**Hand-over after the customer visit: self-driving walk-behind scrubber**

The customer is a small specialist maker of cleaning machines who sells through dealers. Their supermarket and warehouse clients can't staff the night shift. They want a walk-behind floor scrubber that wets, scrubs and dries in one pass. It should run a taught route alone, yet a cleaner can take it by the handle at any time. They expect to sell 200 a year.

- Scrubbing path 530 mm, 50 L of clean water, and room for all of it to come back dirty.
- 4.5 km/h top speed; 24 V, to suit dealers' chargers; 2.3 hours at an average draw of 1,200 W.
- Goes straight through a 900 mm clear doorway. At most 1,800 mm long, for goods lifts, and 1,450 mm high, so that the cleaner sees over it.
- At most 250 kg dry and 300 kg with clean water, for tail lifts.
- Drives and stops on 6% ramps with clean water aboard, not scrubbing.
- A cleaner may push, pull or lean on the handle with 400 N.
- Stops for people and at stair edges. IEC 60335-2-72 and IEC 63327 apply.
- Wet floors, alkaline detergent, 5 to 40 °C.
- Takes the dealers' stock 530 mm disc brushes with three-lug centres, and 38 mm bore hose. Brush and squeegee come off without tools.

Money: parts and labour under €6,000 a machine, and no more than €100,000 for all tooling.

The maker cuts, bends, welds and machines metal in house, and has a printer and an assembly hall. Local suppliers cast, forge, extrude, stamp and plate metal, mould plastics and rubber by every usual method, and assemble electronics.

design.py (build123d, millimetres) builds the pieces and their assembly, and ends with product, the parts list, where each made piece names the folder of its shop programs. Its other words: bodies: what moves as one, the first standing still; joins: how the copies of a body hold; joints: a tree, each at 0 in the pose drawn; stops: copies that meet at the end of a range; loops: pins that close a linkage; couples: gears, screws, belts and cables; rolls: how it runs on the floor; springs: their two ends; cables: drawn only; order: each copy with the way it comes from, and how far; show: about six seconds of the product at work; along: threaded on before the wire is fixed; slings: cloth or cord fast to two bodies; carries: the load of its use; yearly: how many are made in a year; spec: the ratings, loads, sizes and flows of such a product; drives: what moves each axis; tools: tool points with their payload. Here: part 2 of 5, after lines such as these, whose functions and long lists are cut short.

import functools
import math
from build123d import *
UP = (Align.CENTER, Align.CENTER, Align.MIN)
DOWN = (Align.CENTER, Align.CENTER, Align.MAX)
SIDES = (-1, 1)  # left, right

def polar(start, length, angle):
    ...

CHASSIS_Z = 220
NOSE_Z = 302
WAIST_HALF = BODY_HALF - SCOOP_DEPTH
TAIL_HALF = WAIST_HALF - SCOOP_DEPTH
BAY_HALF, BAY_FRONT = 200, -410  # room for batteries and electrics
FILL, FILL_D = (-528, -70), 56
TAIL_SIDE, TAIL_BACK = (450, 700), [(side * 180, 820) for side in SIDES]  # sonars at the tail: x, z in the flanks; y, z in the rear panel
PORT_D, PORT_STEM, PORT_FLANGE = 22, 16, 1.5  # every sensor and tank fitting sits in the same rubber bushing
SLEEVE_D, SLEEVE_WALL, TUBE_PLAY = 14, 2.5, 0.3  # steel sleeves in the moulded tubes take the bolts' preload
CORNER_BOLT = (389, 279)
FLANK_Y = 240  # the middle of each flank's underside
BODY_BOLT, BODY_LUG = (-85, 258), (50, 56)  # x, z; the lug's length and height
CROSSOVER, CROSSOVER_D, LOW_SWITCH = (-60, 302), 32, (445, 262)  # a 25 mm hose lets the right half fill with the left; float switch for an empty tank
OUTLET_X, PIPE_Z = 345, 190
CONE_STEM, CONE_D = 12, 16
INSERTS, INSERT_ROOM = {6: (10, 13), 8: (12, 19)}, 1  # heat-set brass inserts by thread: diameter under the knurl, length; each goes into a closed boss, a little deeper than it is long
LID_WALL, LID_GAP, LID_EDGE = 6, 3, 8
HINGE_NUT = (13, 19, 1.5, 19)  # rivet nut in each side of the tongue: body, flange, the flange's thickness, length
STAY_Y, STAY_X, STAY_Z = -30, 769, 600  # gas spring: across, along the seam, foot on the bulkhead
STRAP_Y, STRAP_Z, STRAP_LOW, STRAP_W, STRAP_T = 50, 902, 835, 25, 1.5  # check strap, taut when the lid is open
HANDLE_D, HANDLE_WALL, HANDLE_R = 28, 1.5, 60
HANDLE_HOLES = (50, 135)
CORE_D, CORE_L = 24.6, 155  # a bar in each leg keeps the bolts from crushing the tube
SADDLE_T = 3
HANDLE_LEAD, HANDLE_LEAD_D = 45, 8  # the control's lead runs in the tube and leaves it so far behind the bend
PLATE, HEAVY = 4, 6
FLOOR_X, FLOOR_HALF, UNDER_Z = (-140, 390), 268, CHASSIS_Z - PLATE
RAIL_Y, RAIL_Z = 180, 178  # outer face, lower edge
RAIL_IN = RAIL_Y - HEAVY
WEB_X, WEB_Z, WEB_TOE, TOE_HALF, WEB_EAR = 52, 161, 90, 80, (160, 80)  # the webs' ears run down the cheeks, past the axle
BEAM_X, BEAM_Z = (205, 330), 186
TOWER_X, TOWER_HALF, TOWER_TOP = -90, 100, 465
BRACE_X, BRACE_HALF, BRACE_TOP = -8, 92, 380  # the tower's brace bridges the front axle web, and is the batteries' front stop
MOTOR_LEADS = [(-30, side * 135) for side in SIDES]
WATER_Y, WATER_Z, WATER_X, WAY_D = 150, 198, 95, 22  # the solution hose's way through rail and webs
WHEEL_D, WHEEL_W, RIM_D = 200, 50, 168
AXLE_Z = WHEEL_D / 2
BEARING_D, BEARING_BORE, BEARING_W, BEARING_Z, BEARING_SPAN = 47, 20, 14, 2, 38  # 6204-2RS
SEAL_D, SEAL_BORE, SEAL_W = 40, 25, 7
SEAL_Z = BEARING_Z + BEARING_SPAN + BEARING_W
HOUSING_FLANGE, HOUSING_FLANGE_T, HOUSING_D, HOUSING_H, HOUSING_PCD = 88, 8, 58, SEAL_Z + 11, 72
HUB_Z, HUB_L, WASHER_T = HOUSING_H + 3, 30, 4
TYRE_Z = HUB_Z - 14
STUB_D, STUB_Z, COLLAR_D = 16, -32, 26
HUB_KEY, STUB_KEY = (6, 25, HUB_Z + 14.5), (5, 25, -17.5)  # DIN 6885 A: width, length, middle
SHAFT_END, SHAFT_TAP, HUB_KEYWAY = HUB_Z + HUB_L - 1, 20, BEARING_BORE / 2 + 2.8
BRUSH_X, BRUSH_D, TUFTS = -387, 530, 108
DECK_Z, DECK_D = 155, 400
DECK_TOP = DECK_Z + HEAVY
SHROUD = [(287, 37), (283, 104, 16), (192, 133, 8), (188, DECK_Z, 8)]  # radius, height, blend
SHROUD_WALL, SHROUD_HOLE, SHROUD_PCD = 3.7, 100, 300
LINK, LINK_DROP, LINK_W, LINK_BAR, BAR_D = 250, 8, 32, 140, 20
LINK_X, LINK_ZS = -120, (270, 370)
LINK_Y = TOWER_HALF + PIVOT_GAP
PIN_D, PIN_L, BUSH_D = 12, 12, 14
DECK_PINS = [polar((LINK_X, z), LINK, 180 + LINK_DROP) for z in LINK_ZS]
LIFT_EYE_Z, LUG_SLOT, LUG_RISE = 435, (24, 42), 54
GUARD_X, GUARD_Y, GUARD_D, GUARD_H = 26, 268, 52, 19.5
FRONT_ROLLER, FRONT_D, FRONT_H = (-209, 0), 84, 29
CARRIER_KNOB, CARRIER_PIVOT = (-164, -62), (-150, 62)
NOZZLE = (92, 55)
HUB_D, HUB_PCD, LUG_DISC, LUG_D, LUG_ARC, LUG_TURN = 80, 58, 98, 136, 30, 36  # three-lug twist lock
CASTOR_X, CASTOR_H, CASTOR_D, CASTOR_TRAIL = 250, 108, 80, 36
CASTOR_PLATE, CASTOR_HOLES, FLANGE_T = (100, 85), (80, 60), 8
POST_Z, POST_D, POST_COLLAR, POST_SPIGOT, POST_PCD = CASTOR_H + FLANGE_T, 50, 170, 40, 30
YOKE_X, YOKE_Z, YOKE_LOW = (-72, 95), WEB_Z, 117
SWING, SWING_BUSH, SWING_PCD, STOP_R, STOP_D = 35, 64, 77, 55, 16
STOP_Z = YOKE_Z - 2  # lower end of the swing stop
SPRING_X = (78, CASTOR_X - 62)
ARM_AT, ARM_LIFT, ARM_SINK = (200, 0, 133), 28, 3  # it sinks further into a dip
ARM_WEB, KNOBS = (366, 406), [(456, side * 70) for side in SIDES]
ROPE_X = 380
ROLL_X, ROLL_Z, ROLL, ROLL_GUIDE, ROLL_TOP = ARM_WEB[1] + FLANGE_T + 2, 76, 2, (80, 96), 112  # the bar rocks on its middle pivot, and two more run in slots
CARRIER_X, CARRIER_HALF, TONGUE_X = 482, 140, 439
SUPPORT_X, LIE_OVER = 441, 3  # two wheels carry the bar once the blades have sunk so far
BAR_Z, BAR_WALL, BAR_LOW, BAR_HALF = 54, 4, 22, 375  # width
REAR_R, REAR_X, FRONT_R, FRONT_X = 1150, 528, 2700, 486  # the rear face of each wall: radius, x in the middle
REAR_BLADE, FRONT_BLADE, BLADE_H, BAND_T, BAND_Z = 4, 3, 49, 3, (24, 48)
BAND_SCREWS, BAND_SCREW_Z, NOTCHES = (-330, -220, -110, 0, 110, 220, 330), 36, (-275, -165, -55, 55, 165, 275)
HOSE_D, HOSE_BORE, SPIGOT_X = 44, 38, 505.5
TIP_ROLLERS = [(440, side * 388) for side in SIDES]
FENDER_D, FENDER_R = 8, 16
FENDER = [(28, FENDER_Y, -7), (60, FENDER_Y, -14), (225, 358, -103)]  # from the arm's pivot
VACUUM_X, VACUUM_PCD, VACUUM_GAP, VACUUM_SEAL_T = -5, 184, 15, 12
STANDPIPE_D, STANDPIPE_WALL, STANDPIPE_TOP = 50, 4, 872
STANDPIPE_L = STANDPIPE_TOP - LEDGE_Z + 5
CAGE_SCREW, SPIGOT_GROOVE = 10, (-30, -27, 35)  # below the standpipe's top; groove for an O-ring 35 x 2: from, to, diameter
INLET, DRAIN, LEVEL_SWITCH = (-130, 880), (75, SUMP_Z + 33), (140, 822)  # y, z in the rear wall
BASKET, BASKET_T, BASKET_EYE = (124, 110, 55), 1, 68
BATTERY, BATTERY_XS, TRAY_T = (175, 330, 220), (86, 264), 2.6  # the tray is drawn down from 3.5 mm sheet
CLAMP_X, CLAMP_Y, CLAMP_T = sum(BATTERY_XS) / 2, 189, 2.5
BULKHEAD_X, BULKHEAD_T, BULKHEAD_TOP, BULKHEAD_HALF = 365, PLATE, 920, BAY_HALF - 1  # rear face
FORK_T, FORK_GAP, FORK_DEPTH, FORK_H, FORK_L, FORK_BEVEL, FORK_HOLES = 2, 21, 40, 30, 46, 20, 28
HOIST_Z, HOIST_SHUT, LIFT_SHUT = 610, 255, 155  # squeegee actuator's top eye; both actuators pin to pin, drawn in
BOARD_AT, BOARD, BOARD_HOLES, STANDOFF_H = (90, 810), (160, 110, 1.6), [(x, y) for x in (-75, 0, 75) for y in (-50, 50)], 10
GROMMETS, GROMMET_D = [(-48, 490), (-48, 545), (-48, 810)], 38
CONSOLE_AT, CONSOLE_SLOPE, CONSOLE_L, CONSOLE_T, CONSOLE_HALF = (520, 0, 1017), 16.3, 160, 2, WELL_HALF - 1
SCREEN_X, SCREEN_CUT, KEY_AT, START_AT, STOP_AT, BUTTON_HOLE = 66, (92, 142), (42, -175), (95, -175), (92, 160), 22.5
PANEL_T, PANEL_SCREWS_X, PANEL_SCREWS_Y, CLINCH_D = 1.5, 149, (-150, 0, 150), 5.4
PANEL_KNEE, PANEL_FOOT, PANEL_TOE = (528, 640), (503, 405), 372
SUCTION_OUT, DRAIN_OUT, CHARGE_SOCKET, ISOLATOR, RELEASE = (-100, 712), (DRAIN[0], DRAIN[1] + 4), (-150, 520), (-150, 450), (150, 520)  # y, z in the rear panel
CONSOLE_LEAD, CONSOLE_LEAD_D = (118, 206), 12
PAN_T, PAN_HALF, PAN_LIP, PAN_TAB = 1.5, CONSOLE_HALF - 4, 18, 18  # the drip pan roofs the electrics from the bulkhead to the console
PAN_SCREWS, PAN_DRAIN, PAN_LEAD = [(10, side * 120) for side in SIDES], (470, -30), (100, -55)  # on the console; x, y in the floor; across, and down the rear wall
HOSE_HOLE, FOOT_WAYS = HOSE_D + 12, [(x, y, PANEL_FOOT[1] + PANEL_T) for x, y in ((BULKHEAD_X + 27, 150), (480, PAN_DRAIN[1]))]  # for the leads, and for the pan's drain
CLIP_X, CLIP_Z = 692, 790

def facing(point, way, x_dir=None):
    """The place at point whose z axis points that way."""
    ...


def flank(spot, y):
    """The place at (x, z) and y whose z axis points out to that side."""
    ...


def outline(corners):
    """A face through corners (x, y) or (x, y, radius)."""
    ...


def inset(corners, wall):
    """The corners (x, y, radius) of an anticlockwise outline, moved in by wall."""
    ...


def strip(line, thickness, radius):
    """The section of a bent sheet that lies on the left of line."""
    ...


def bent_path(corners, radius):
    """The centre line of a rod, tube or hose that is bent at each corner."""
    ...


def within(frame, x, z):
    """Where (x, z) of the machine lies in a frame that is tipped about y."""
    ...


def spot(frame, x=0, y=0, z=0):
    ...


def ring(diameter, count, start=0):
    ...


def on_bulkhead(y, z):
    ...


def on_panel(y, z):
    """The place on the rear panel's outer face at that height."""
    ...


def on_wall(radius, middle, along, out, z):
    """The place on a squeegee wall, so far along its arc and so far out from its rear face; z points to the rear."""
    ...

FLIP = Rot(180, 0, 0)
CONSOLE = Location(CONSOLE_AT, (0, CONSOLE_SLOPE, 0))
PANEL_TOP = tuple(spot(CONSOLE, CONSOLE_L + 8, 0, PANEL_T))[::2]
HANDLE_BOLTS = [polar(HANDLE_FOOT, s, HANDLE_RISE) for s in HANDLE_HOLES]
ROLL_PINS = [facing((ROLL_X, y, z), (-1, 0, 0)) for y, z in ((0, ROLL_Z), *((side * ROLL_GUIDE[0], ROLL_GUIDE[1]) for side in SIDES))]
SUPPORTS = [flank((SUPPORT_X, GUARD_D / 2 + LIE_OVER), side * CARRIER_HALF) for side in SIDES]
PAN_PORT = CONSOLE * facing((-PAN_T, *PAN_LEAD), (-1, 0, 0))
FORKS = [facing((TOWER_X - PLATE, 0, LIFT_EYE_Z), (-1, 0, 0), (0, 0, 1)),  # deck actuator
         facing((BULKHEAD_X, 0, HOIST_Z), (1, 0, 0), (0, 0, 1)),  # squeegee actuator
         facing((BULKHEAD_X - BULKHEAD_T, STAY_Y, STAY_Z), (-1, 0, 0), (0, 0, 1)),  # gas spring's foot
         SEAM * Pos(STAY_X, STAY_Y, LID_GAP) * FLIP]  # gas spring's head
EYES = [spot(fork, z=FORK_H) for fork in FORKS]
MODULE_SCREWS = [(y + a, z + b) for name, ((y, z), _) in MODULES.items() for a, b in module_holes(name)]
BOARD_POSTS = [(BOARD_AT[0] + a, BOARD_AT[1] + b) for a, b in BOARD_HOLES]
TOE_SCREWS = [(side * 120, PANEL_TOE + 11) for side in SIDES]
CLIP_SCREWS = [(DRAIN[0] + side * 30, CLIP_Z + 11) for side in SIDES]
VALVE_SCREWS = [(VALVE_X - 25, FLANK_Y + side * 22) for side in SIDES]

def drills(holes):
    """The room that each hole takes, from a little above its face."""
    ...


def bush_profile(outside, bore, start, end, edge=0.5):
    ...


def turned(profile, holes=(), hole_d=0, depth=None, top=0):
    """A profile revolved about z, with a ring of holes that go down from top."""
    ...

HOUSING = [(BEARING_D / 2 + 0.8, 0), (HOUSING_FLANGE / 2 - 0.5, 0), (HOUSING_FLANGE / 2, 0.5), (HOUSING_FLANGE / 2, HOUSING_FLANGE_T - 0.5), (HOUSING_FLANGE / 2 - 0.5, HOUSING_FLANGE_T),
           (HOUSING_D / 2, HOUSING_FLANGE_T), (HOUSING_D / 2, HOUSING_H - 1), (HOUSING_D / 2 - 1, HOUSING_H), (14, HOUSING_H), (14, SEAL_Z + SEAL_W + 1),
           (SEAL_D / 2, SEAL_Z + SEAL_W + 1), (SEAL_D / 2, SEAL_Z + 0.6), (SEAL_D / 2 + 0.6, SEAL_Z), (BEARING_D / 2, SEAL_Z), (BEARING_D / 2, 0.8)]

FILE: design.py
SHAFT = [(0, STUB_Z), (STUB_D / 2 - 0.8, STUB_Z), (STUB_D / 2 - 0.01, STUB_Z + 0.8), (STUB_D / 2 - 0.01, -3), (COLLAR_D / 2, -3), (COLLAR_D / 2, BEARING_Z),
         (BEARING_BORE / 2, BEARING_Z), (BEARING_BORE / 2, SHAFT_END - 0.8), (BEARING_BORE / 2 - 0.8, SHAFT_END), (0, SHAFT_END)]
SEAL_SLEEVE = bush_profile(SEAL_BORE, BEARING_BORE + 0.02, SEAL_Z, HUB_Z)
BEARING_SPACER = bush_profile(SEAL_BORE, BEARING_BORE + 0.1, BEARING_Z + BEARING_W, BEARING_Z + BEARING_SPAN)
BRUSH_HUB = bush_profile(HUB_D, BEARING_BORE + 0.02, HUB_Z, HUB_Z + HUB_L, 1)
POST = [(0, POST_Z), (POST_D / 2 - 1, POST_Z), (POST_D / 2, POST_Z + 1), (POST_D / 2, POST_COLLAR), (30, POST_COLLAR), (30, BEAM_Z), (POST_SPIGOT / 2 - 0.1, BEAM_Z),
        (POST_SPIGOT / 2 - 0.1, CHASSIS_Z - 3.5), (POST_SPIGOT / 2 - 3.1, CHASSIS_Z - 0.5), (0, CHASSIS_Z - 0.5)]  # its weld lies in the chamfer, flush
SWING_BUSH_PROFILE = [(POST_D / 2 + 1, POST_Z + 0.3), (SWING_BUSH / 2 - 1, POST_Z + 0.3), (SWING_BUSH / 2, POST_Z + 1.3), (SWING_BUSH / 2, YOKE_Z - 8), (45, YOKE_Z - 8), (45, YOKE_Z),
                      (SWING_BUSH / 2, YOKE_Z), (SWING_BUSH / 2, POST_COLLAR - 1.3), (SWING_BUSH / 2 - 1, POST_COLLAR - 0.3), (POST_D / 2 + 1, POST_COLLAR - 0.3),
                      (POST_D / 2 + 0.1, POST_COLLAR - 1.2), (POST_D / 2 + 0.1, POST_Z + 1.2)]
GUARD_ROLLER = [(5.1, 0), (GUARD_D / 2 - 3, 0), (GUARD_D / 2 - 1, 1), (GUARD_D / 2, 3), (GUARD_D / 2, GUARD_H - 3), (GUARD_D / 2 - 1, GUARD_H - 1), (GUARD_D / 2 - 3, GUARD_H), (5.1, GUARD_H)]
FRONT_ROLLER_PROFILE = [(5.1, 0), (FRONT_D / 2 - 5, 0), (FRONT_D / 2 - 1.5, 1.5), (FRONT_D / 2, 5), (FRONT_D / 2, FRONT_H - 8), (FRONT_D / 2 - 2.5, FRONT_H - 2.5), (FRONT_D / 2 - 8, FRONT_H),
                        (10, FRONT_H), (10, GUARD_H), (5.1, GUARD_H)]
CORNER_SLEEVE_L, HANDLE_SLEEVE_L = WAIST_HALF - BULKHEAD_HALF, TAIL_HALF - CONSOLE_HALF
CONE = [(0, -8), (CONE_STEM / 2 - 0.5, -8), (CONE_STEM / 2, -7.5), (CONE_STEM / 2, 0), (14, 0), (14, LID_GAP), (CONE_D / 2, LID_GAP), (CONE_D / 2, LID_GAP + 2), (4, LID_GAP + 11), (0, LID_GAP + 11)]
FILL_CAP = [(FILL_D / 2 - 5, -16), (FILL_D / 2 - 1.5, -16), (FILL_D / 2 - 0.1, -13), (FILL_D / 2 - 0.1, 0), (32, 0), (37, 2.5), (37, 3), (36, 4), (1.5, 4), (1.5, 0), (FILL_D / 2 - 5, 0)]
BASKET_COLLAR = bush_profile(HOSE_BORE + 4, HOSE_BORE + 0.3, 0, 34)
TANK_SPIGOT = [(15.5, -42), (HOSE_BORE / 2 - 1, -42), (HOSE_BORE / 2, -41), (HOSE_BORE / 2, 0), (24, 0), (24, 4), (HOSE_BORE / 2, 4), (HOSE_BORE / 2, 36), (HOSE_BORE / 2 - 1.5, 40), (15.5, 40)]
SQUEEGEE_SPIGOT = [(16.5, 0), (HOSE_BORE / 2, 0), (HOSE_BORE / 2, 37), (HOSE_BORE / 2 - 1, 40), (16.5, 40)]
DRAIN_CAP = [(HOSE_D / 2 + 0.6, 0), (33, 0), (34, 1), (34, 48), (30, 60), (20, 68), (0, 68), (0, 40), (HOSE_D / 2 - 0.5, 40), (HOSE_D / 2 - 0.5, 3)]
HANDLE_CORE = [(0, -CORE_L), (CORE_D / 2 - 1, -CORE_L), (CORE_D / 2, 1 - CORE_L), (CORE_D / 2, 0), (HANDLE_D / 2, 0), (HANDLE_D / 2, 1), (HANDLE_D / 2 - 1.5, 2.5), (8, 4), (0, 4)]
CORE_HOLES = [facing((CORE_D / 2, 0, -distance), (1, 0, 0)) for distance in HANDLE_HOLES]
CAGE_PILOT = facing((-STANDPIPE_D / 2, 0, STANDPIPE_L - CAGE_SCREW), (-1, 0, 0))


def make_spindle_housing():
    return turned(HOUSING, ring(HOUSING_PCD, 4, 45), 6.6)


def keyway(key, shaft_d):
    """The plane on the floor of a DIN 6885 keyway, x along the shaft."""
    width, _, middle = key
    return Plane((shaft_d / 2 - width / 2 - 0.5, 0, middle), (0, 0, 1), (1, 0, 0))


def make_spindle_shaft():
    with BuildPart() as shaft:
        add(turned(SHAFT))
        for key, d in ((HUB_KEY, BEARING_BORE), (STUB_KEY, STUB_D)):
            with BuildSketch(keyway(key, d)):
                SlotOverall(key[1], key[0])
            extrude(amount=key[0], mode=Mode.SUBTRACT)
        with Locations((0, 0, SHAFT_END)):
            Hole(4, SHAFT_TAP)
            Hole(3.4, SHAFT_TAP + 4)
    return shaft.part


def make_brush_hub():
    with BuildPart() as hub:
        add(turned(BRUSH_HUB, ring(HUB_PCD, 3, 60), 6, 16, HUB_Z + HUB_L))
        with Locations(*[(x, y, HUB_Z + HUB_L) for x, y in ring(HUB_PCD, 3, 60)]):
            Hole(2.5, 20)
        Box(HUB_KEYWAY, HUB_KEY[0], 200, align=(Align.MIN, Align.CENTER, Align.MIN), mode=Mode.SUBTRACT)
    return hub.part


def make_castor_post():
    with BuildPart() as post:
        add(turned(POST))
        with Locations(*[Pos(x, y, POST_Z) * FLIP for x, y in ring(POST_PCD, 4, 45)]):
            Hole(3, 15)
            Hole(2.5, 19)
    return post.part


def make_swing_bush():
    return turned(SWING_BUSH_PROFILE, ring(SWING_PCD, 4, 45), 4.5, top=YOKE_Z)


def make_seal_sleeve():
    return turned(SEAL_SLEEVE)


def make_bearing_spacer():
    return turned(BEARING_SPACER)


def make_guard_roller():
    return turned(GUARD_ROLLER)


def make_front_roller():
    return turned(FRONT_ROLLER_PROFILE)


def make_corner_sleeve():
    return flat_ring(SLEEVE_D, SLEEVE_D - 2 * SLEEVE_WALL, CORNER_SLEEVE_L)


def make_handle_sleeve():
    return flat_ring(SLEEVE_D, SLEEVE_D - 2 * SLEEVE_WALL, HANDLE_SLEEVE_L)


def make_locating_cone():
    return turned(CONE)


def make_fill_cap():
    return turned(FILL_CAP)


def make_handle_core():
    with BuildPart() as core:
        add(turned(HANDLE_CORE))
        with Locations(*CORE_HOLES):
            Hole(4.25)
    return core.part


def make_standpipe():
    with BuildPart() as pipe:
        add(flat_ring(STANDPIPE_D, STANDPIPE_D - 2 * STANDPIPE_WALL, STANDPIPE_L))
        with Locations(CAGE_PILOT):
            Cylinder(1.4, 3 * STANDPIPE_WALL, mode=Mode.SUBTRACT)
    return pipe.part


def make_tank_spigot():
    start, end, d = SPIGOT_GROOVE
    with BuildPart() as spigot:
        add(turned(TANK_SPIGOT))
        with Locations((0, 0, start)):
            add(flat_ring(HOSE_D, d, end - start), mode=Mode.SUBTRACT)
    return spigot.part


def make_basket_collar():
    return turned(BASKET_COLLAR)


def make_squeegee_spigot():
    return turned(SQUEEGEE_SPIGOT)


def make_drain_cap():
    return turned(DRAIN_CAP)


# ---------------------------------------------------------------- chassis
def make_floor_plate():
    with BuildPart() as plate:
        with BuildSketch():
            with Locations((sum(FLOOR_X) / 2, 0)):
                RectangleRounded(FLOOR_X[1] - FLOOR_X[0], 2 * FLOOR_HALF, 20)
            for places, d in ((MOTOR_LEADS, WAY_D), ([(CASTOR_X, 0)], POST_SPIGOT), ([(OUTLET_X, side * FLANK_Y) for side in SIDES], 32),
                              ([(CLAMP_X, side * CLAMP_Y) for side in SIDES], 8), (VALVE_SCREWS, 3), ([(EYES[1].X, 0)], 28)):  # the last is a notch for the squeegee actuator's rod
                with Locations(*places):
                    Circle(d / 2, mode=Mode.SUBTRACT)
        extrude(amount=PLATE)
    return plate.part


def make_side_rail():
    cheek = WEB_X + PLATE + 2
    with BuildPart() as rail:
        with BuildSketch():
            add(outline([(-110, UNDER_Z), (-110, RAIL_Z, 10), (-cheek - 10, RAIL_Z - 20, 20), (-cheek, AXLE_Z - 50, 30), (cheek, AXLE_Z - 50, 30), (cheek + 8, RAIL_Z, 20),
                         (FLOOR_X[1] - 8, RAIL_Z, 14), (FLOOR_X[1] - 8, UNDER_Z)]))
            with Locations((0, AXLE_Z)):
                Circle(BEARING_D / 2 + 0.15, mode=Mode.SUBTRACT)
                with Locations(*ring(HOUSING_PCD, 4, 45)):
                    Circle(3.3, mode=Mode.SUBTRACT)
            with Locations((WATER_X, WATER_Z), (OUTLET_X, WATER_Z)):
                Circle(WAY_D / 2, mode=Mode.SUBTRACT)
        extrude(amount=HEAVY)
    return rail.part


def make_axle_web():
    with BuildPart() as web:
        with BuildSketch(Plane.XZ):
            add(strip([(WEB_X, UNDER_Z), (WEB_X, WEB_Z), (WEB_TOE, WEB_Z)], PLATE, PLATE))
        extrude(amount=TOE_HALF, both=True)
        with BuildSketch(Plane.YZ.offset(WEB_X)):
            add(outline([(0, UNDER_Z), (0, WEB_Z + 12), (TOE_HALF + 10, WEB_Z + 12), WEB_EAR, (RAIL_IN, WEB_EAR[1]), (RAIL_IN, UNDER_Z)]))
            mirror(about=Plane.YZ)
        extrude(amount=PLATE)
        with Locations(*[facing((WEB_X, side * WATER_Y, WATER_Z), (1, 0, 0)) for side in SIDES]):
            Cylinder(WAY_D / 2, 4 * PLATE, mode=Mode.SUBTRACT)
        with Locations((SPRING_X[0], 0, WEB_Z)):
            Cylinder(3, 4 * PLATE, mode=Mode.SUBTRACT)
    return web.part


def make_castor_beam():
    with BuildPart() as beam:
        with BuildSketch(Plane.XZ):
            add(strip([(BEAM_X[0], UNDER_Z), (BEAM_X[0], BEAM_Z), (BEAM_X[1], BEAM_Z), (BEAM_X[1], UNDER_Z)], PLATE, PLATE))
        extrude(amount=RAIL_IN, both=True)
        with Locations((CASTOR_X, 0, BEAM_Z)):
            Hole(POST_SPIGOT / 2)
            with Locations((STOP_R, 0)):
                Hole(STOP_D / 2 + 0.15)
    return beam.part


def make_swing_stop():
    with BuildPart() as stop:
        Cylinder(STOP_D / 2, UNDER_Z - STOP_Z, align=UP)
    return stop.part


def make_link_tower():
    with BuildPart() as tower:
        with BuildSketch(Plane.XY.offset(CHASSIS_Z)):
            add(strip([(FLOOR_X[0] + 2, -TOWER_HALF), (TOWER_X, -TOWER_HALF), (TOWER_X, TOWER_HALF), (FLOOR_X[0] + 2, TOWER_HALF)], PLATE, PLATE))
        extrude(amount=TOWER_TOP - CHASSIS_Z)
        with Locations(*[flank((LINK_X, z), TOWER_HALF) for z in LINK_ZS]):
            Hole(5.1)
        with Locations(*[FORKS[0] * Pos(side * FORK_HOLES / 2, 0) for side in SIDES]):
            Hole(3.3)
    return tower.part


def make_tower_brace():
    """A channel that closes the link tower to a box."""
    with BuildPart() as brace:
        with BuildSketch(Plane.XY.offset(CHASSIS_Z)):
            add(strip([(TOWER_X, -BRACE_HALF), (BRACE_X, -BRACE_HALF), (BRACE_X, BRACE_HALF), (TOWER_X, BRACE_HALF)], PLATE, PLATE))
        extrude(amount=TOWER_TOP - CHASSIS_Z)
        with BuildSketch(Plane.XZ):
            add(outline([(TOWER_X, CHASSIS_Z), (BRACE_X, CHASSIS_Z), (BRACE_X, BRACE_TOP), (BRACE_X - 16, BRACE_TOP), (TOWER_X, LIFT_EYE_Z + 15)]))
            with Locations(CROSSOVER):
                Circle(GROMMET_D / 2, mode=Mode.SUBTRACT)
        extrude(amount=BRACE_HALF, both=True, mode=Mode.INTERSECT)
    return brace.part


def make_body_lug():
    length, height = BODY_LUG
    with BuildPart() as lug:
        with BuildSketch():
            add(outline([(-length / 2, 0), (length / 2, 0), (length / 2 - 10, height, 12), (10 - length / 2, height, 12)]))
            with Locations((0, BODY_BOLT[1] - CHASSIS_Z)):  # the slot takes up the moulding's shrinkage
                SlotCenterToCenter(8, 9, mode=Mode.SUBTRACT)
        extrude(amount=PLATE)
    return lug.part


def make_bulkhead():
    front = BULKHEAD_X - BULKHEAD_T
    with BuildPart() as bulkhead:
        with BuildSketch(Plane.XY.offset(CHASSIS_Z)):
            add(strip([(BULKHEAD_X + 45, BULKHEAD_HALF), (front, BULKHEAD_HALF), (front, -BULKHEAD_HALF), (BULKHEAD_X + 45, -BULKHEAD_HALF)], BULKHEAD_T, BULKHEAD_T))
        extrude(amount=BULKHEAD_TOP - CHASSIS_Z)
        with Locations(flank(CORNER_BOLT, BULKHEAD_HALF)):
            Hole(4.5)
        for places, d in (([INLET, DRAIN], HOSE_D + 10), (GROMMETS, GROMMET_D), (MODULE_SCREWS + TOE_SCREWS, 4), (BOARD_POSTS, 3),
                          ([(y, z + side * FORK_HOLES / 2) for y, z in ((0, HOIST_Z), (STAY_Y, STAY_Z)) for side in SIDES], 6.6), ([(STRAP_Y, STRAP_Z)], 6)):
            with Locations(*[on_bulkhead(y, z) for y, z in places]):
                Cylinder(d / 2, 4 * BULKHEAD_T, mode=Mode.SUBTRACT)
    return bulkhead.part


def make_fork():
    """Sawn from 25 x 40 channel, with bevelled ends."""
    tip = FORK_L / 2 - FORK_DEPTH * math.tan(math.radians(FORK_BEVEL))
    with BuildPart() as fork:
        with BuildSketch(Plane.XZ):
            Polygon((-FORK_L / 2, 0), (FORK_L / 2, 0), (tip, FORK_DEPTH), (-tip, FORK_DEPTH), align=None)
            with Locations((0, FORK_H)):
                Circle(3.1, mode=Mode.SUBTRACT)
        extrude(amount=FORK_GAP / 2 + FORK_T, both=True)
        with Locations((0, 0, FORK_T)):
            Box(FORK_L, FORK_GAP, FORK_DEPTH, align=UP, mode=Mode.SUBTRACT)
        with GridLocations(FORK_HOLES, 1, 2, 1):
            Hole(3.3)
    return fork.part


def make_battery_tray():
    with BuildPart() as tray:
        for wall, mode in ((0, Mode.ADD), (TRAY_T, Mode.SUBTRACT)):
            add(tray_form(wall), mode=mode)
        split(bisect_by=Plane.XY.offset(30), keep=Keep.BOTTOM)
    return tray.part


def tray_form(wall, height=40):
    with BuildPart() as form:
        with BuildSketch(Plane.XY.offset(wall)):
            RectangleRounded(2 * BATTERY[0] + 10 - 2 * wall, BATTERY[1] + 7 - 2 * wall, 11 - wall)
        extrude(amount=height, taper=-4)
        fillet(form.edges().group_by(Axis.Z)[0], 7 - wall)
    return form.part


def make_battery_clamp():
    with BuildPart() as clamp:
        with BuildSketch(Plane.XZ):
            add(strip([(-22, 20), (-22, 0), (22, 0), (22, 20)], CLAMP_T, CLAMP_T))
        extrude(amount=BAY_HALF - 2, both=True)
        with GridLocations(1, 2 * CLAMP_Y, 1, 2):
            Hole(4.5)
    return clamp.part


def make_console():
    half = CONSOLE_HALF
    with BuildPart() as console:
        with BuildSketch(Plane.YZ):
            add(strip([(half, -145), (half, 0), (-half, 0), (-half, -145)], CONSOLE_T, CONSOLE_T))
        extrude(amount=CONSOLE_L)
        with BuildSketch(Plane.XZ):
            add(outline([(0, 1), (0, -30, 10), (105, -140, 10), (143, -140, 6), (CONSOLE_L, -12), (CONSOLE_L, 1)]))
            with Locations(*[within(CONSOLE, *bolt) for bolt in HANDLE_BOLTS]):
                Circle(4.5, mode=Mode.SUBTRACT)
        extrude(amount=half, both=True, mode=Mode.INTERSECT)
        with BuildSketch():
            with Locations((SCREEN_X, 0)):
                RectangleRounded(*SCREEN_CUT, 2)
            with Locations(KEY_AT, START_AT, STOP_AT):
                Circle(BUTTON_HOLE / 2)
            with Locations(*[(PANEL_SCREWS_X, y) for y in PANEL_SCREWS_Y]):
                Circle(CLINCH_D / 2)
            with Locations(*PAN_SCREWS):
                Circle(2.25)
            with Locations(CONSOLE_LEAD):
                Circle(CONSOLE_LEAD_D / 2)
        extrude(amount=-CONSOLE_T, mode=Mode.SUBTRACT)
    return console.part


def make_drip_pan():
    """It lies on the bulkhead and is screwed under the console. Its corners get a bead of sealant."""
    front, (tab_end, top) = BULKHEAD_X - 5, (tuple(spot(CONSOLE, x, 0, -CONSOLE_T - PAN_T))[::2] for x in (PAN_TAB, 0))
    rear = top[0] - (top[1] - BULKHEAD_TOP) * math.tan(math.radians(CONSOLE_SLOPE))
    lip, gap = BULKHEAD_TOP + PAN_LIP, 2 * PAN_T + 1
    with BuildPart() as pan:
        with BuildSketch(Plane.XZ):
            add(strip([(front, lip), (front, BULKHEAD_TOP), (rear, BULKHEAD_TOP), top, tab_end], PAN_T, PAN_T))
        extrude(amount=PAN_HALF - gap, both=True)
        with BuildSketch(Plane.YZ.offset(front + gap)):
            add(strip([(-PAN_HALF, lip), (-PAN_HALF, BULKHEAD_TOP), (PAN_HALF, BULKHEAD_TOP), (PAN_HALF, lip)], PAN_T, PAN_T))
        extrude(amount=rear - front - 2 * gap)
        for places, d in (([CONSOLE * Pos(x, y, -CONSOLE_T) for x, y in PAN_SCREWS], CLINCH_D), ([Pos(*PAN_DRAIN, BULKHEAD_TOP)], 10.2), ([PAN_PORT], WAY_D)):
            with Locations(*places):
                Cylinder(d / 2, 4 * PAN_T, mode=Mode.SUBTRACT)
    return pan.part


def make_rear_panel():
    lip = tuple(spot(CONSOLE, PANEL_SCREWS_X - 10, 0, PANEL_T))[::2]
    line = [(BULKHEAD_X + PANEL_T, PANEL_TOE), (BULKHEAD_X + PANEL_T, PANEL_FOOT[1]), PANEL_FOOT, PANEL_KNEE, PANEL_TOP, lip]
    with BuildPart() as panel:
        with BuildSketch(Plane.XZ):
            add(strip(line, PANEL_T, PANEL_T))
        extrude(amount=BULKHEAD_HALF - 4, both=True)
        with BuildSketch(Plane(on_panel(0, 805))):  # wings, where the well is wider
            RectangleRounded(2 * CONSOLE_HALF - 2, 328, 6)
        extrude(amount=-PANEL_T)
        with Locations((BULKHEAD_X + 27, 0, PANEL_TOE + 20)):  # way for the squeegee's actuator
            Box(56, 44, 60, mode=Mode.SUBTRACT)
        with Locations(*[(BULKHEAD_X + 20, side * BULKHEAD_HALF, PANEL_TOE + 20) for side in SIDES]):  # for the bulkhead's flanges
            Box(56, 20, 60, mode=Mode.SUBTRACT)
        with Locations(*FOOT_WAYS):
            Cylinder(WAY_D / 2, 10, mode=Mode.SUBTRACT)
        for places, d in (([SUCTION_OUT, DRAIN_OUT], HOSE_HOLE), ([CHARGE_SOCKET, ISOLATOR, RELEASE], BUTTON_HOLE), (TAIL_BACK, PORT_D), (CLIP_SCREWS, 4.5)):
            with Locations(*[on_panel(y, z) for y, z in places]):
                Cylinder(d / 2, 8, mode=Mode.SUBTRACT)
        with BuildSketch(Plane(on_panel(0, 485))):  # cooling air for drivers and vacuum motor
            with GridLocations(90, 14, 2, 7):
                SlotOverall(70, 5)
        extrude(amount=-PANEL_T, mode=Mode.SUBTRACT)
        with Locations(*[on_bulkhead(y, z) for y, z in TOE_SCREWS], *[CONSOLE * Pos(PANEL_SCREWS_X, y) for y in PANEL_SCREWS_Y]):
            Cylinder(2.25, 8, mode=Mode.SUBTRACT)
    return panel.part


def make_hose_clip():
    """A block on the rear panel whose jaws hold the drain hose upright, with a hook for the charging lead."""
    seat = Plane(on_panel(DRAIN[0], CLIP_Z + 25))
    with BuildPart() as clip:
        with BuildSketch(Plane((CLIP_X, DRAIN[0], CLIP_Z))):
            with Locations((-55, 0)):
                Rectangle(110, 44)
            Circle(HOSE_D / 2 + 7)
            Circle(HOSE_D / 2, mode=Mode.SUBTRACT)
            with Locations((0, 25)):
                Rectangle(HOSE_D - 8, 30, mode=Mode.SUBTRACT)
            with Locations((-62, 0)):
                RectangleRounded(56, 32, 4, mode=Mode.SUBTRACT)
        extrude(amount=22)
        with BuildSketch(Plane.XZ.offset(-DRAIN[0])):
            add(outline([(CLIP_X + 24, CLIP_Z + 22), (CLIP_X + 24, CLIP_Z + 2), (CLIP_X + 36, CLIP_Z - 2, 4), (CLIP_X + 46, CLIP_Z - 22, 3), (CLIP_X + 62, CLIP_Z - 8, 3), (CLIP_X + 44, CLIP_Z + 22, 10)]))
        extrude(amount=8, both=True)
        split(bisect_by=seat)
        with BuildSketch(Plane(on_panel(DRAIN[0], CLIP_Z + 11))):
            RectangleRounded(76, 28, 5)
        extrude(amount=8)
        with Locations(*[on_panel(y, z) for y, z in CLIP_SCREWS]):
            Cylinder(1.4, 20, mode=Mode.SUBTRACT)
    return clip.part


def make_debris_basket():
    """A slotted box with open corners, whose tall front wall breaks the jet; a collar on its rear wall is pushed over the inlet spigot's O-ring."""
    length, width, height = BASKET
    gap = 2 * BASKET_T + 1
    with BuildPart() as basket:
        for plane, half, across, wall in ((Plane.XZ, length / 2, width / 2, BASKET_EYE + 26), (Plane.YZ, width / 2, length / 2, height)):
            with BuildSketch(plane):
                add(strip([(-half, wall), (-half, 0), (half, 0), (half, wall)], BASKET_T, BASKET_T))
            extrude(amount=across - gap, both=True)
        with BuildSketch():
            with GridLocations(54, 9, 2, 10):
                SlotOverall(46, 3)
        extrude(amount=BASKET_T, mode=Mode.SUBTRACT)
        with Locations(facing((length / 2, 0, BASKET_EYE), (1, 0, 0))):
            Cylinder(HOSE_BORE / 2 + 1, 4 * BASKET_T, mode=Mode.SUBTRACT)
    return basket.part


def flat_ring(outside, bore, thickness):
    with BuildPart() as piece:
        with BuildSketch():
            Circle(outside / 2)
            Circle(bore / 2, mode=Mode.SUBTRACT)
        extrude(amount=thickness)
    return piece.part


def make_vacuum_gasket():
    return flat_ring(90, STANDPIPE_D - 2, VACUUM_SEAL_T)


def make_end_washer():
    return flat_ring(32, 8.5, WASHER_T)


# ---------------------------------------------------------------- brush deck
def make_deck_plate():
    with BuildPart() as plate:
        with BuildSketch() as sketch:
            Circle(DECK_D / 2)
            with Locations((GUARD_X, 0)):
                SlotCenterToCenter(2 * GUARD_Y, 40, rotation=90)
            fillet(sketch.vertices().filter_by(lambda v: 150 < abs(v.Y) < DECK_D / 2), 20)
            for places, d in (([(0, 0)], BEARING_D + 0.3), (ring(HOUSING_PCD, 4, 45), 6.6), (ring(SHROUD_PCD, 4, 45), 6), ([(GUARD_X, side * GUARD_Y) for side in SIDES], 8),
                              ([CARRIER_KNOB, CARRIER_PIVOT], 6), ([NOZZLE], 10)):
                with Locations(*places):
                    Circle(d / 2, mode=Mode.SUBTRACT)
        extrude(amount=HEAVY)
    return plate.part


def make_deck_cheek():
    pins = [(x - BRUSH_X, z) for x, z in DECK_PINS]
    x, top = pins[1][0], pins[1][1] + 18
    with BuildPart() as cheek:
        with BuildSketch():
            add(outline([(-88, DECK_TOP), (75, DECK_TOP), (x + 22, top, 18), (x - 22, top, 18), (-88, NOSE_Z, 20)]))
            with Locations(*pins):
                Circle(5.1, mode=Mode.SUBTRACT)
        extrude(amount=PLATE)
    return cheek.part


def make_deck_link():
    with BuildPart() as link:
        with BuildSketch():
            with Locations((LINK / 2, 0)):
                SlotCenterToCenter(LINK, LINK_W)
                with GridLocations(LINK, 1, 2, 1):
                    Circle(BUSH_D / 2, mode=Mode.SUBTRACT)
        extrude(amount=HEAVY)
    return link.part


def make_link_bar():
    with BuildPart() as bar:
        Cylinder(BAR_D / 2, 2 * LINK_Y)
    return bar.part


def make_lift_lug():
    with BuildPart() as lug:
        with BuildSketch():
            add(outline([(-17, -17, 15), (LUG_SLOT[1] + 11, -10, 8), (LUG_SLOT[1] + 11, 10, 8), (-17, 17, 15)]))
            Circle(BAR_D / 2 + 0.1, mode=Mode.SUBTRACT)
            with Locations((sum(LUG_SLOT) / 2, 0)):  # the slot lets the deck ride up over a bump
                SlotCenterToCenter(LUG_SLOT[1] - LUG_SLOT[0], 6.3, mode=Mode.SUBTRACT)
        extrude(amount=PLATE)
    return lug.part


def shroud_form(wall, skirt=0):
    """The solid under the shroud's outer face, or with wall under its inner face; skirt draws it on below the rim."""
    (r, z), (r1, z1, _) = SHROUD[:2]
    rim = (r + (r - r1) * (skirt + 5) / (z1 - z), z - skirt - 5)
    moved = inset([(-10, rim[1]), rim, *SHROUD[1:], (-10, DECK_Z)], wall)
    with BuildPart() as form:
        with BuildSketch(Plane.XZ):
            add(outline([(0, moved[0][1]), *moved[1:-1], (0, moved[-1][1])]))
        revolve(axis=Axis.Z)
    return form.part


SHROUD_HOLES = [(Pos(x, y, DECK_Z), d, 30) for places, d in (([(0, 0)], SHROUD_HOLE), (ring(SHROUD_PCD, 4, 45), 6.6), ([NOZZLE], 24), ([CARRIER_KNOB, CARRIER_PIVOT], 10)) for x, y in places]

def make_shroud():
    with BuildPart() as shroud:
        add(shroud_form(0))
        add(shroud_form(SHROUD_WALL), mode=Mode.SUBTRACT)
        split(bisect_by=Plane.XY.offset(SHROUD[0][1]))
        add(drills(SHROUD_HOLES), mode=Mode.SUBTRACT)
    return shroud.part


def make_roller_carrier():
    with BuildPart() as carrier:
        with BuildSketch():
            with Locations(FRONT_ROLLER, CARRIER_KNOB, CARRIER_PIVOT):
                Circle(15)
            make_hull()
            with Locations(FRONT_ROLLER):
                Circle(4, mode=Mode.SUBTRACT)
            with Locations(CARRIER_PIVOT):
                Circle(3.3, mode=Mode.SUBTRACT)
            with Locations(CARRIER_KNOB):
                SlotCenterToCenter(8, 7, mode=Mode.SUBTRACT)
        extrude(amount=PLATE)
    return carrier.part


def sector(radius, start, end):
    return Face(Wire([Edge.make_line((0, 0), polar((0, 0), radius, start)), Edge.make_three_point_arc(*[polar((0, 0), radius, a) for a in (start, (start + end) / 2, end)]),
                      Edge.make_line(polar((0, 0), radius, end), (0, 0))]))


def make_lug_plate():
    with BuildPart() as plate:
        with BuildSketch():
            Circle(LUG_DISC / 2)
            add([sector(LUG_D / 2, turn - LUG_ARC / 2, turn + LUG_ARC / 2) for turn in (60, 180, 300)])
            Circle(18, mode=Mode.SUBTRACT)
            with Locations(*ring(HUB_PCD, 3, 60)):
                Circle(3.3, mode=Mode.SUBTRACT)
        extrude(amount=PLATE)
    return plate.part


# ---------------------------------------------------------------- castor, yoke and squeegee
def make_castor_flange():
    with BuildPart() as flange:
        with BuildSketch():
            RectangleRounded(*CASTOR_PLATE, 8)
            with GridLocations(*CASTOR_HOLES, 2, 2):
                Circle(4, mode=Mode.SUBTRACT)
        extrude(amount=FLANGE_T)
        with Locations(*[Pos(x, y) * FLIP for x, y in ring(POST_PCD, 4, 45)]):
            CounterSinkHole(3.3, 6.8, counter_sink_angle=90)
    return flange.part


def make_yoke():
    top, play = YOKE_Z + PLATE, math.degrees(1 / STOP_R)
    with BuildPart() as yoke:
        with BuildSketch(Plane.YZ.offset(YOKE_X[0])):
            add(strip([(TOWER_HALF, YOKE_LOW), (TOWER_HALF, top), (-TOWER_HALF, top), (-TOWER_HALF, YOKE_LOW)], PLATE, PLATE))
        extrude(amount=YOKE_X[1] - YOKE_X[0])
        with Locations(flank((ARM_AT[0] - CASTOR_X, ARM_AT[2]), TOWER_HALF)):
            Hole(5.1)
        with BuildSketch(Plane.XY.offset(YOKE_Z)):
            Circle(SWING_BUSH / 2 + 0.15)
            with Locations(*ring(SWING_PCD, 4, 45)):
                Circle(2)
            with Locations((SPRING_X[1] - CASTOR_X, 0)):
                Circle(3)
            SlotArc(Edge.make_circle(STOP_R, start_angle=play - SWING, end_angle=SWING - play), STOP_D + 2)  # its ends meet the swing stop
        extrude(amount=PLATE, mode=Mode.SUBTRACT)
    return yoke.part


def make_squeegee_arm():
    half, low = LINK_Y + HEAVY, BAR_Z + PLATE - ARM_AT[2]
    front, rear = (x - ARM_AT[0] for x in ARM_WEB)
    with BuildPart() as arm:
        with BuildSketch(Plane.YZ.offset(-LINK_W)):
            add(strip([(-half, LINK_W), (-half, low), (half, low), (half, LINK_W)], HEAVY, 8))
        extrude(amount=rear + LINK_W)
        with BuildSketch(Plane.XZ):
            add(outline([(-19, -12, 14), (front, low + 18), (front, low), (rear, low), (rear, -30), (-13, 20, 14)]))
            Circle(BUSH_D / 2, mode=Mode.SUBTRACT)
        extrude(amount=half, both=True, mode=Mode.INTERSECT)
        with BuildSketch(Plane((-ARM_AT[0], 0, low))):
            with Locations((ROPE_X, 0)):
                Circle(3)
        extrude(amount=HEAVY, mode=Mode.SUBTRACT)
    return arm.part


def make_arm_plate():
    """It closes the arm's end; the origin is the middle pivot."""
    across_by, rise = ROLL_GUIDE[0], ROLL_GUIDE[1] - ROLL_Z
    radius, middle = math.hypot(across_by, rise), math.degrees(math.atan2(rise, across_by))
    run = ROLL - math.degrees(0.2 / radius)
    with BuildPart() as plate:
        with BuildSketch():
            with Locations((0, BAR_Z + PLATE - ROLL_Z)):
                RectangleRounded(2 * (LINK_Y + HEAVY), ROLL_TOP - BAR_Z - PLATE, 6, align=(Align.CENTER, Align.MIN))
            Circle(BUSH_D / 2, mode=Mode.SUBTRACT)
            for turn in (middle, 180 - middle):  # their ends stop the bar
                SlotArc(Edge.make_circle(radius, start_angle=turn - run, end_angle=turn + run), BUSH_D + 0.4, mode=Mode.SUBTRACT)
        extrude(amount=FLANGE_T)
    return plate.part


def make_squeegee_carrier():
    low, front, wheel_z = BAR_Z + PLATE, ROLL_X + 3 * PLATE, SUPPORTS[0].position.Z
    with BuildPart() as carrier:
        with BuildSketch(Plane.XZ):
            add(strip([(ROLL_X, ROLL_TOP), (ROLL_X, low), (CARRIER_X, low)], PLATE, PLATE))
        extrude(amount=TOWER_HALF, both=True)
        with BuildSketch(Plane.YZ.offset(front)):  # legs for the wheels
            add(strip([(CARRIER_HALF, wheel_z - 12), (CARRIER_HALF, low + PLATE), (-CARRIER_HALF, low + PLATE), (-CARRIER_HALF, wheel_z - 12)], PLATE, PLATE))
        extrude(amount=2 * (SUPPORT_X - front))
        with BuildSketch(Plane.XY.offset(low)):
            with Locations(*[(x + 20, y) for x, y in KNOBS]):  # open to the rear: the bar breaks away when it catches
                SlotCenterToCenter(40, 9)
        extrude(amount=PLATE, mode=Mode.SUBTRACT)
        for places, d in ((ROLL_PINS, 10.2), (SUPPORTS, 8)):
            with Locations(*places):
                Cylinder(d / 2, 3 * PLATE, mode=Mode.SUBTRACT)
    return carrier.part


FENDER_LEGS = [Vector(b) - Vector(a) for a, b in zip(FENDER, FENDER[1:])]
FENDER_KNEE = (FENDER_LEGS[0].length, 0)
FENDER_CORNERS = [(0, 0), FENDER_KNEE, polar(FENDER_KNEE, FENDER_LEGS[1].length, FENDER_LEGS[0].get_angle(FENDER_LEGS[1]))]


def make_fender_rod():
    with BuildPart() as rod:
        with BuildSketch(Plane.YZ):
            Circle(FENDER_D / 2)
        sweep(path=bent_path(FENDER_CORNERS, FENDER_R))
    return rod.part


def make_squeegee_plate():
    with BuildPart() as plate:
        with BuildSketch():
            with Locations((REAR_X - REAR_R, 0)):
                Circle(REAR_R + 7)
            with Locations((FRONT_X - FRONT_R, 0)):
                Circle(FRONT_R - 14, mode=Mode.SUBTRACT)
            with Locations((FRONT_X, 0)):
                Rectangle(200, 2 * TIP_ROLLERS[1][1], mode=Mode.INTERSECT)
            with Locations(*[(x + 6, y - math.copysign(5, y)) for x, y in TIP_ROLLERS]):
                Circle(24)
            add(outline([(TONGUE_X, -92, 12), (TONGUE_X, 92, 12), (FRONT_X - 3, 130), (FRONT_X - 3, -130)]))  # tongue under the carrier
            for places, d in ((KNOBS, 9), (TIP_ROLLERS, 8), ([(SPIGOT_X, 0)], 2 * SQUEEGEE_SPIGOT[0][0])):
                with Locations(*places):
                    Circle(d / 2, mode=Mode.SUBTRACT)
        extrude(amount=PLATE)
    return plate.part


# Rolled strips: wall radius, x in the middle, how far its front face lies behind the wall's rear face, thickness, lower and upper edge, hole, notches
STRIPS = {"rear wall": (REAR_R, REAR_X, -BAR_WALL, BAR_WALL, BAR_LOW, BAR_Z, 4, ()),
          "rear blade": (REAR_R, REAR_X, 0, REAR_BLADE, 0, BLADE_H, 5, ()),
          "rear band": (REAR_R, REAR_X, REAR_BLADE, BAND_T, *BAND_Z, 4.5, ()),
          "front wall": (FRONT_R, FRONT_X, -BAR_WALL, BAR_WALL, BAR_LOW, BAR_Z, 4, ()),
          "front blade": (FRONT_R, FRONT_X, -BAR_WALL - FRONT_BLADE, FRONT_BLADE, 0, BLADE_H, 5, NOTCHES),
          "front band": (FRONT_R, FRONT_X, -BAR_WALL - FRONT_BLADE - BAND_T, BAND_T, *BAND_Z, 4.5, ())}
NOTCH = (8, 10)


def make_strip(name):
    radius, middle, out, thickness, low, high, hole, notches = STRIPS[name]
    arc = math.degrees(math.asin(BAR_HALF / radius))
    with BuildPart() as piece:
        with BuildSketch(Plane((middle - radius, 0, low))):
            add(sector(radius + out + thickness, -arc, arc))
            add(sector(radius + out, -2 * arc, 2 * arc), mode=Mode.SUBTRACT)
        extrude(amount=high - low)
        with Locations(*[on_wall(radius, middle, s, out, BAND_SCREW_Z) for s in BAND_SCREWS]):
            Cylinder(hole / 2, 4 * thickness, mode=Mode.SUBTRACT)
        for s in notches:  # water gets in here
            with Locations(on_wall(radius, middle, s, out, 0)):
                Box(NOTCH[0], 2 * NOTCH[1], 4 * thickness, mode=Mode.SUBTRACT)
    return piece.part


def make_controller_board():
    with BuildPart() as board:
        with BuildSketch():
            RectangleRounded(*BOARD[:2], 3)
            with Locations(*BOARD_HOLES):
                Circle(1.6, mode=Mode.SUBTRACT)
        extrude(amount=BOARD[2])
    return board.part


# ---------------------------------------------------------------- standard parts
CAP_HEADS = {3: (5.5, 2.5), 4: (7, 3), 6: (10, 5), 8: (13, 6)}  # ISO 4762: head, key
BUTTON_HEADS = {4: (7.6, 2.2, 2.5), 6: (10.5, 3.3, 4), 8: (14, 4.4, 5)}  # ISO 7380: head, height, key
HEXAGONS = {4: (7, 2.8, 3.2, 5), 6: (10, 4, 5.2, 7), 8: (13, 5.3, 6.8, 9.2), 10: (16, 6.4, 8.4, 11.4)}  # across flats, bolt head, nut, lock nut
SHOULDERS = {8: (13, 5.5, 6, 11), 10: (16, 7, 8, 13), 12: (18, 9, 10, 16)}  # ISO 7379: head, height, thread, its length


def shank(d, length):
    return [(0, -length), (0.4 * d, -length), (d / 2, 0.1 * d - length), (d / 2, 0)]


def socket_screw(profile, key):
    with BuildPart() as screw:
        add(turned(profile))
        with BuildSketch(Plane.XY.offset(profile[-1][1])):
            RegularPolygon(key / 2, 6, major_radius=False)
        extrude(amount=-0.55 * key, mode=Mode.SUBTRACT)
    return screw.part


def make_cap_screw(d, length):
    head, key = CAP_HEADS[d]
    return socket_screw([*shank(d, length), (head / 2, 0), (head / 2, 0.9 * d), (0.45 * head, d), (0, d)], key)


def make_button_screw(d, length):
    head, height, key = BUTTON_HEADS[d]
    return socket_screw([*shank(d, length), (head / 2, 0), (head / 2, 0.15 * height), (0.42 * head, 0.55 * height), (0.62 * key, height), (0, height)], key)


def make_countersunk_screw(length):
    return socket_screw([*shank(6, length)[:-1], (3, -3.72), (6.72, 0), (0, 0)], 4)


def make_tapping_screw(length):
    with BuildPart() as screw:
        add(turned([(0, -length), (0.35, -length), (1.75, 2.8 - length), (1.75, 0), (3.3, 0), (3.3, 1.6), (2.2, 2.9), (0, 2.9)]))
        with Locations((0, 0, 2.9)):
            Box(3.4, 0.8, 2.6, mode=Mode.SUBTRACT)
            Box(0.8, 3.4, 2.6, mode=Mode.SUBTRACT)
    return screw.part


def make_shoulder_screw(d, length):
    head, height, thread, reach = SHOULDERS[d]
    return socket_screw([*shank(thread, length + reach)[:-1], (thread / 2, -length), (d / 2 - 0.02, -length), (d / 2 - 0.02, 0), (head / 2, 0), (head / 2, height - 0.8), (head / 2 - 0.8, height), (0, height)], d / 2)


def make_hex_bolt(d, length):
    flats, height = HEXAGONS[d][:2]
    with BuildPart() as bolt:
        add(turned([*shank(d, length), (0, 0)]))
        with BuildSketch():
            RegularPolygon(flats / 2, 6, major_radius=False)
        extrude(amount=height)
    return bolt.part


def make_nut(d, locking=True):
    flats, _, height, total = HEXAGONS[d]
    with BuildPart() as nut:
        with BuildSketch():
            RegularPolygon(flats / 2, 6, major_radius=False)
        extrude(amount=height)
        if locking:
            Cylinder(0.45 * flats, total, align=UP)
        Hole(d / 2)
    return nut.part


def make_insert(d):
    outside, length = INSERTS[d]
    return turned([(d / 2, -length), (outside / 2 - 0.5, -length), (outside / 2, 0.5 - length), (outside / 2, 0), (d / 2, 0)])


def make_hinge_nut():
    body, flange, thickness, length = HINGE_NUT
    return turned([(5, -length), (body / 2 - 0.5, -length), (body / 2, 0.5 - length), (body / 2, 0), (flange / 2, 0), (flange / 2, thickness), (5, thickness)])


def make_key(width, length):
    with BuildPart() as key:
        with BuildSketch():
            SlotOverall(length - 0.2, width - 0.02)
        extrude(amount=width)
    return key.part


def make_flanged_bush():
    return turned([(PIN_D / 2 + 0.03, -1.9), (10, -1.9), (10, 0), (BUSH_D / 2, 0), (BUSH_D / 2, 7.8), (PIN_D / 2 + 0.03, 7.8)])


def make_shaft_seal():
    return turned([(SEAL_D / 2, 0), (SEAL_D / 2, SEAL_W), (SEAL_BORE / 2 + 1, SEAL_W), (SEAL_BORE / 2 + 0.01, 2), (SEAL_BORE / 2 + 1, 0.5), (SEAL_BORE / 2 + 2.5, 0.5),
                   (SEAL_BORE / 2 + 2.5, SEAL_W - 2), (SEAL_D / 2 - 2, SEAL_W - 2), (SEAL_D / 2 - 2, 0)])


def make_star_knob(d, stem, stud):
    with BuildPart() as knob:
        with BuildSketch(Plane.XY.offset(stem)) as grip:
            Circle(21)
            with PolarLocations(24, 5):
                Circle(8.5, mode=Mode.SUBTRACT)
            fillet(grip.vertices(), 3.5)
        extrude(amount=14)
        fillet(knob.edges().group_by(Axis.Z)[-1], 3)
        add(turned([*shank(d, stud), (9, 0), (11, stem), (0, stem)]))
    return knob.part


def make_eye_bolt():
    with BuildPart() as bolt:
        add(turned([*shank(6, 12), (8, 0), (6, 5), (0, 5)]))
        with Locations(Location((0, 0, 13), (0, 90, 0))):
            Torus(9, 2.5)
    return bolt.part


def make_saddle_washer():
    """The tube lies along x."""
    with BuildPart() as washer:
        add(flat_ring(24, 8.5, SADDLE_T + 4))
        with Locations(Location((0, 0, SADDLE_T + HANDLE_D / 2), (0, 90, 0))):
            Cylinder(HANDLE_D / 2, 30, mode=Mode.SUBTRACT)
    return washer.part


def make_weld_nut():
    with BuildPart() as nut:
        with BuildSketch():
            RegularPolygon(7, 6, major_radius=False)
            Circle(4, mode=Mode.SUBTRACT)
        extrude(amount=6.5)
    return nut.part


def make_clinch_nut():
    return turned([(2, -0.9), (CLINCH_D / 2, -0.9), (CLINCH_D / 2, 0), (3.95, 0), (3.95, 2), (2, 2)])


def make_o_ring(bore, cord):
    with BuildPart() as o_ring:
        Torus((bore + cord) / 2, cord / 2)
    return o_ring.part


def make_rubber_mount():
    """With an M6 stud below and an M6 bush on top."""
    return turned([*shank(6, 10), (10, 0), (10, VACUUM_GAP), (3, VACUUM_GAP), (3, VACUUM_GAP - 9), (0, VACUUM_GAP - 9)])


def make_standoff():
    with BuildPart() as post:
        with BuildSketch():
            RegularPolygon(2.75, 6, major_radius=False)
        extrude(amount=STANDOFF_H)
        with Locations((0, 0, STANDOFF_H)):
            Hole(1.5, 7)
        Cylinder(1.5, 6, align=DOWN)
    return post.part


def make_handle_bush():
    """It is pushed into the hole where the control's lead leaves the tube."""
    r = HANDLE_LEAD_D / 2
    return turned([(r - 1.4, -3), (r + 0.1, -3), (r + 0.1, 0), (r + 2, 0), (r + 2, 1.5), (r - 1.4, 1.5)])


def make_grommet(hole, plate):
    r = hole / 2
    return turned([(r - 3, 3), (r + 4, 3), (r + 4, 0), (r, 0), (r, -plate), (r + 1.2, -plate), (r, -plate - 3), (r - 3, -plate - 3)])


def make_hose_clamp():
    with BuildPart() as clamp:
        Cylinder(HOSE_D / 2 + 0.6, 9)
        with Locations(facing((0, HOSE_D / 2 + 4, 0), (1, 0, 0))):  # worm housing
            Cylinder(4.4, 22)
        Cylinder(HOSE_D / 2 - 0.2, 9, mode=Mode.SUBTRACT)
    return clamp.part


def make_centring_spring():
    length = SPRING_X[1] - SPRING_X[0]
    with BuildPart() as spring:
        with Locations(Location((length / 2, 0, 0), (0, 90, 0))):
            Cylinder(6, length - 19)
            Cylinder(4.6, length - 22, mode=Mode.SUBTRACT)
        with Locations((0, 0, 0), (length, 0, 0)):
            Torus(4.75, 0.7)
        with Locations(Location((7.5, 0, 0), (0, 90, 0)), Location((length - 7.5, 0, 0), (0, 90, 0))):
            Cylinder(0.6, 5.5)
    return spring.part


# ---------------------------------------------------------------- bought units
def make_wheel_rim():
    inner, outer, r, face = TYRE_Z, TYRE_Z + WHEEL_W, RIM_D / 2, HUB_Z + HUB_L
    with BuildPart() as rim:
        add(turned([(BEARING_BORE / 2 + 0.01, HUB_Z), (26, HUB_Z), (28, outer - 16), (r - 7, outer - 16), (r - 5, inner), (r, inner), (r, outer - 1), (r - 5, outer - 1), (r - 8, outer - 7),
                    (28, outer - 3), (25, outer - 3), (24, face - 6), (18, face - 6), (17, face), (BEARING_BORE / 2 + 0.01, face)]))
        with BuildSketch(Plane.XY.offset(outer)):
            with PolarLocations(0, 5):
                add(outline([(37, -9, 4), (72, -24, 5), (75, 0, 60), (72, 24, 5), (37, 9, 4)]))
        extrude(amount=-20, mode=Mode.SUBTRACT)
        Box(HUB_KEYWAY, HUB_KEY[0], 200, align=(Align.MIN, Align.CENTER, Align.MIN), mode=Mode.SUBTRACT)
    return rim.part


def make_tyre():
    inner, outer = TYRE_Z, TYRE_Z + WHEEL_W
    with BuildPart() as tyre:
        with BuildSketch(Plane.XZ):
            add(outline([(RIM_D / 2, inner), (WHEEL_D / 2, inner, 10), (WHEEL_D / 2, outer, 10), (RIM_D / 2, outer)]))
        revolve(axis=Axis.Z)
    return tyre.part


def gearmotor(sections, lead):
    """A gear motor's case behind the plate, with its pilot and four M6 holes; sections are (diameter, length), from the face back."""
    with BuildPart() as case:
        z = -HEAVY
        for d, length in sections:
            with Locations((0, 0, z)):
                Cylinder(d / 2, length, align=DOWN)
            z -= length
        chamfer(case.edges().group_by(Axis.Z)[0], 2)
        with Locations((0, 0, -HEAVY)):
            Cylinder(BEARING_D / 2 - 0.03, HEAVY + BEARING_Z - 0.1, align=UP)
            with Locations(*ring(HOUSING_PCD, 4, 45)):
                Cylinder(3, 15, align=DOWN, mode=Mode.SUBTRACT)
        with Locations((0, 0, BEARING_Z)):
            Cylinder(20, 6, align=DOWN, mode=Mode.SUBTRACT)
            Cylinder(15.1, BEARING_Z - STUB_Z + 6.2, align=DOWN, mode=Mode.SUBTRACT)
        with Locations((0, 0, STUB_Z - 6.2)):  # the planet carrier's room
            Cylinder(19.1, 6.4, align=UP, mode=Mode.SUBTRACT)
        with Locations(lead):
            Box(24, 24, 26)
    return case.part


def make_wheel_motor():
    return gearmotor([(86, 14), (80, 48), (84, 8), (80, 52)], (0, 42, -100))


def make_wheel_brake():
    with BuildPart() as brake:
        with Locations((0, 0, -HEAVY - 122)):
            Cylinder(36, 26, align=DOWN)
            with Locations((0, 0, -26)):  # the encoder's cap
                Cylinder(24, 13, align=DOWN)
            with Locations((0, 0, -13)):  # hand release
                Box(96, 8, 4)
    return brake.part


def make_brush_motor():
    return gearmotor([(156, 22), (146, 42), (136, 12), (128, 160), (134, 24)], (66, 0, -238))
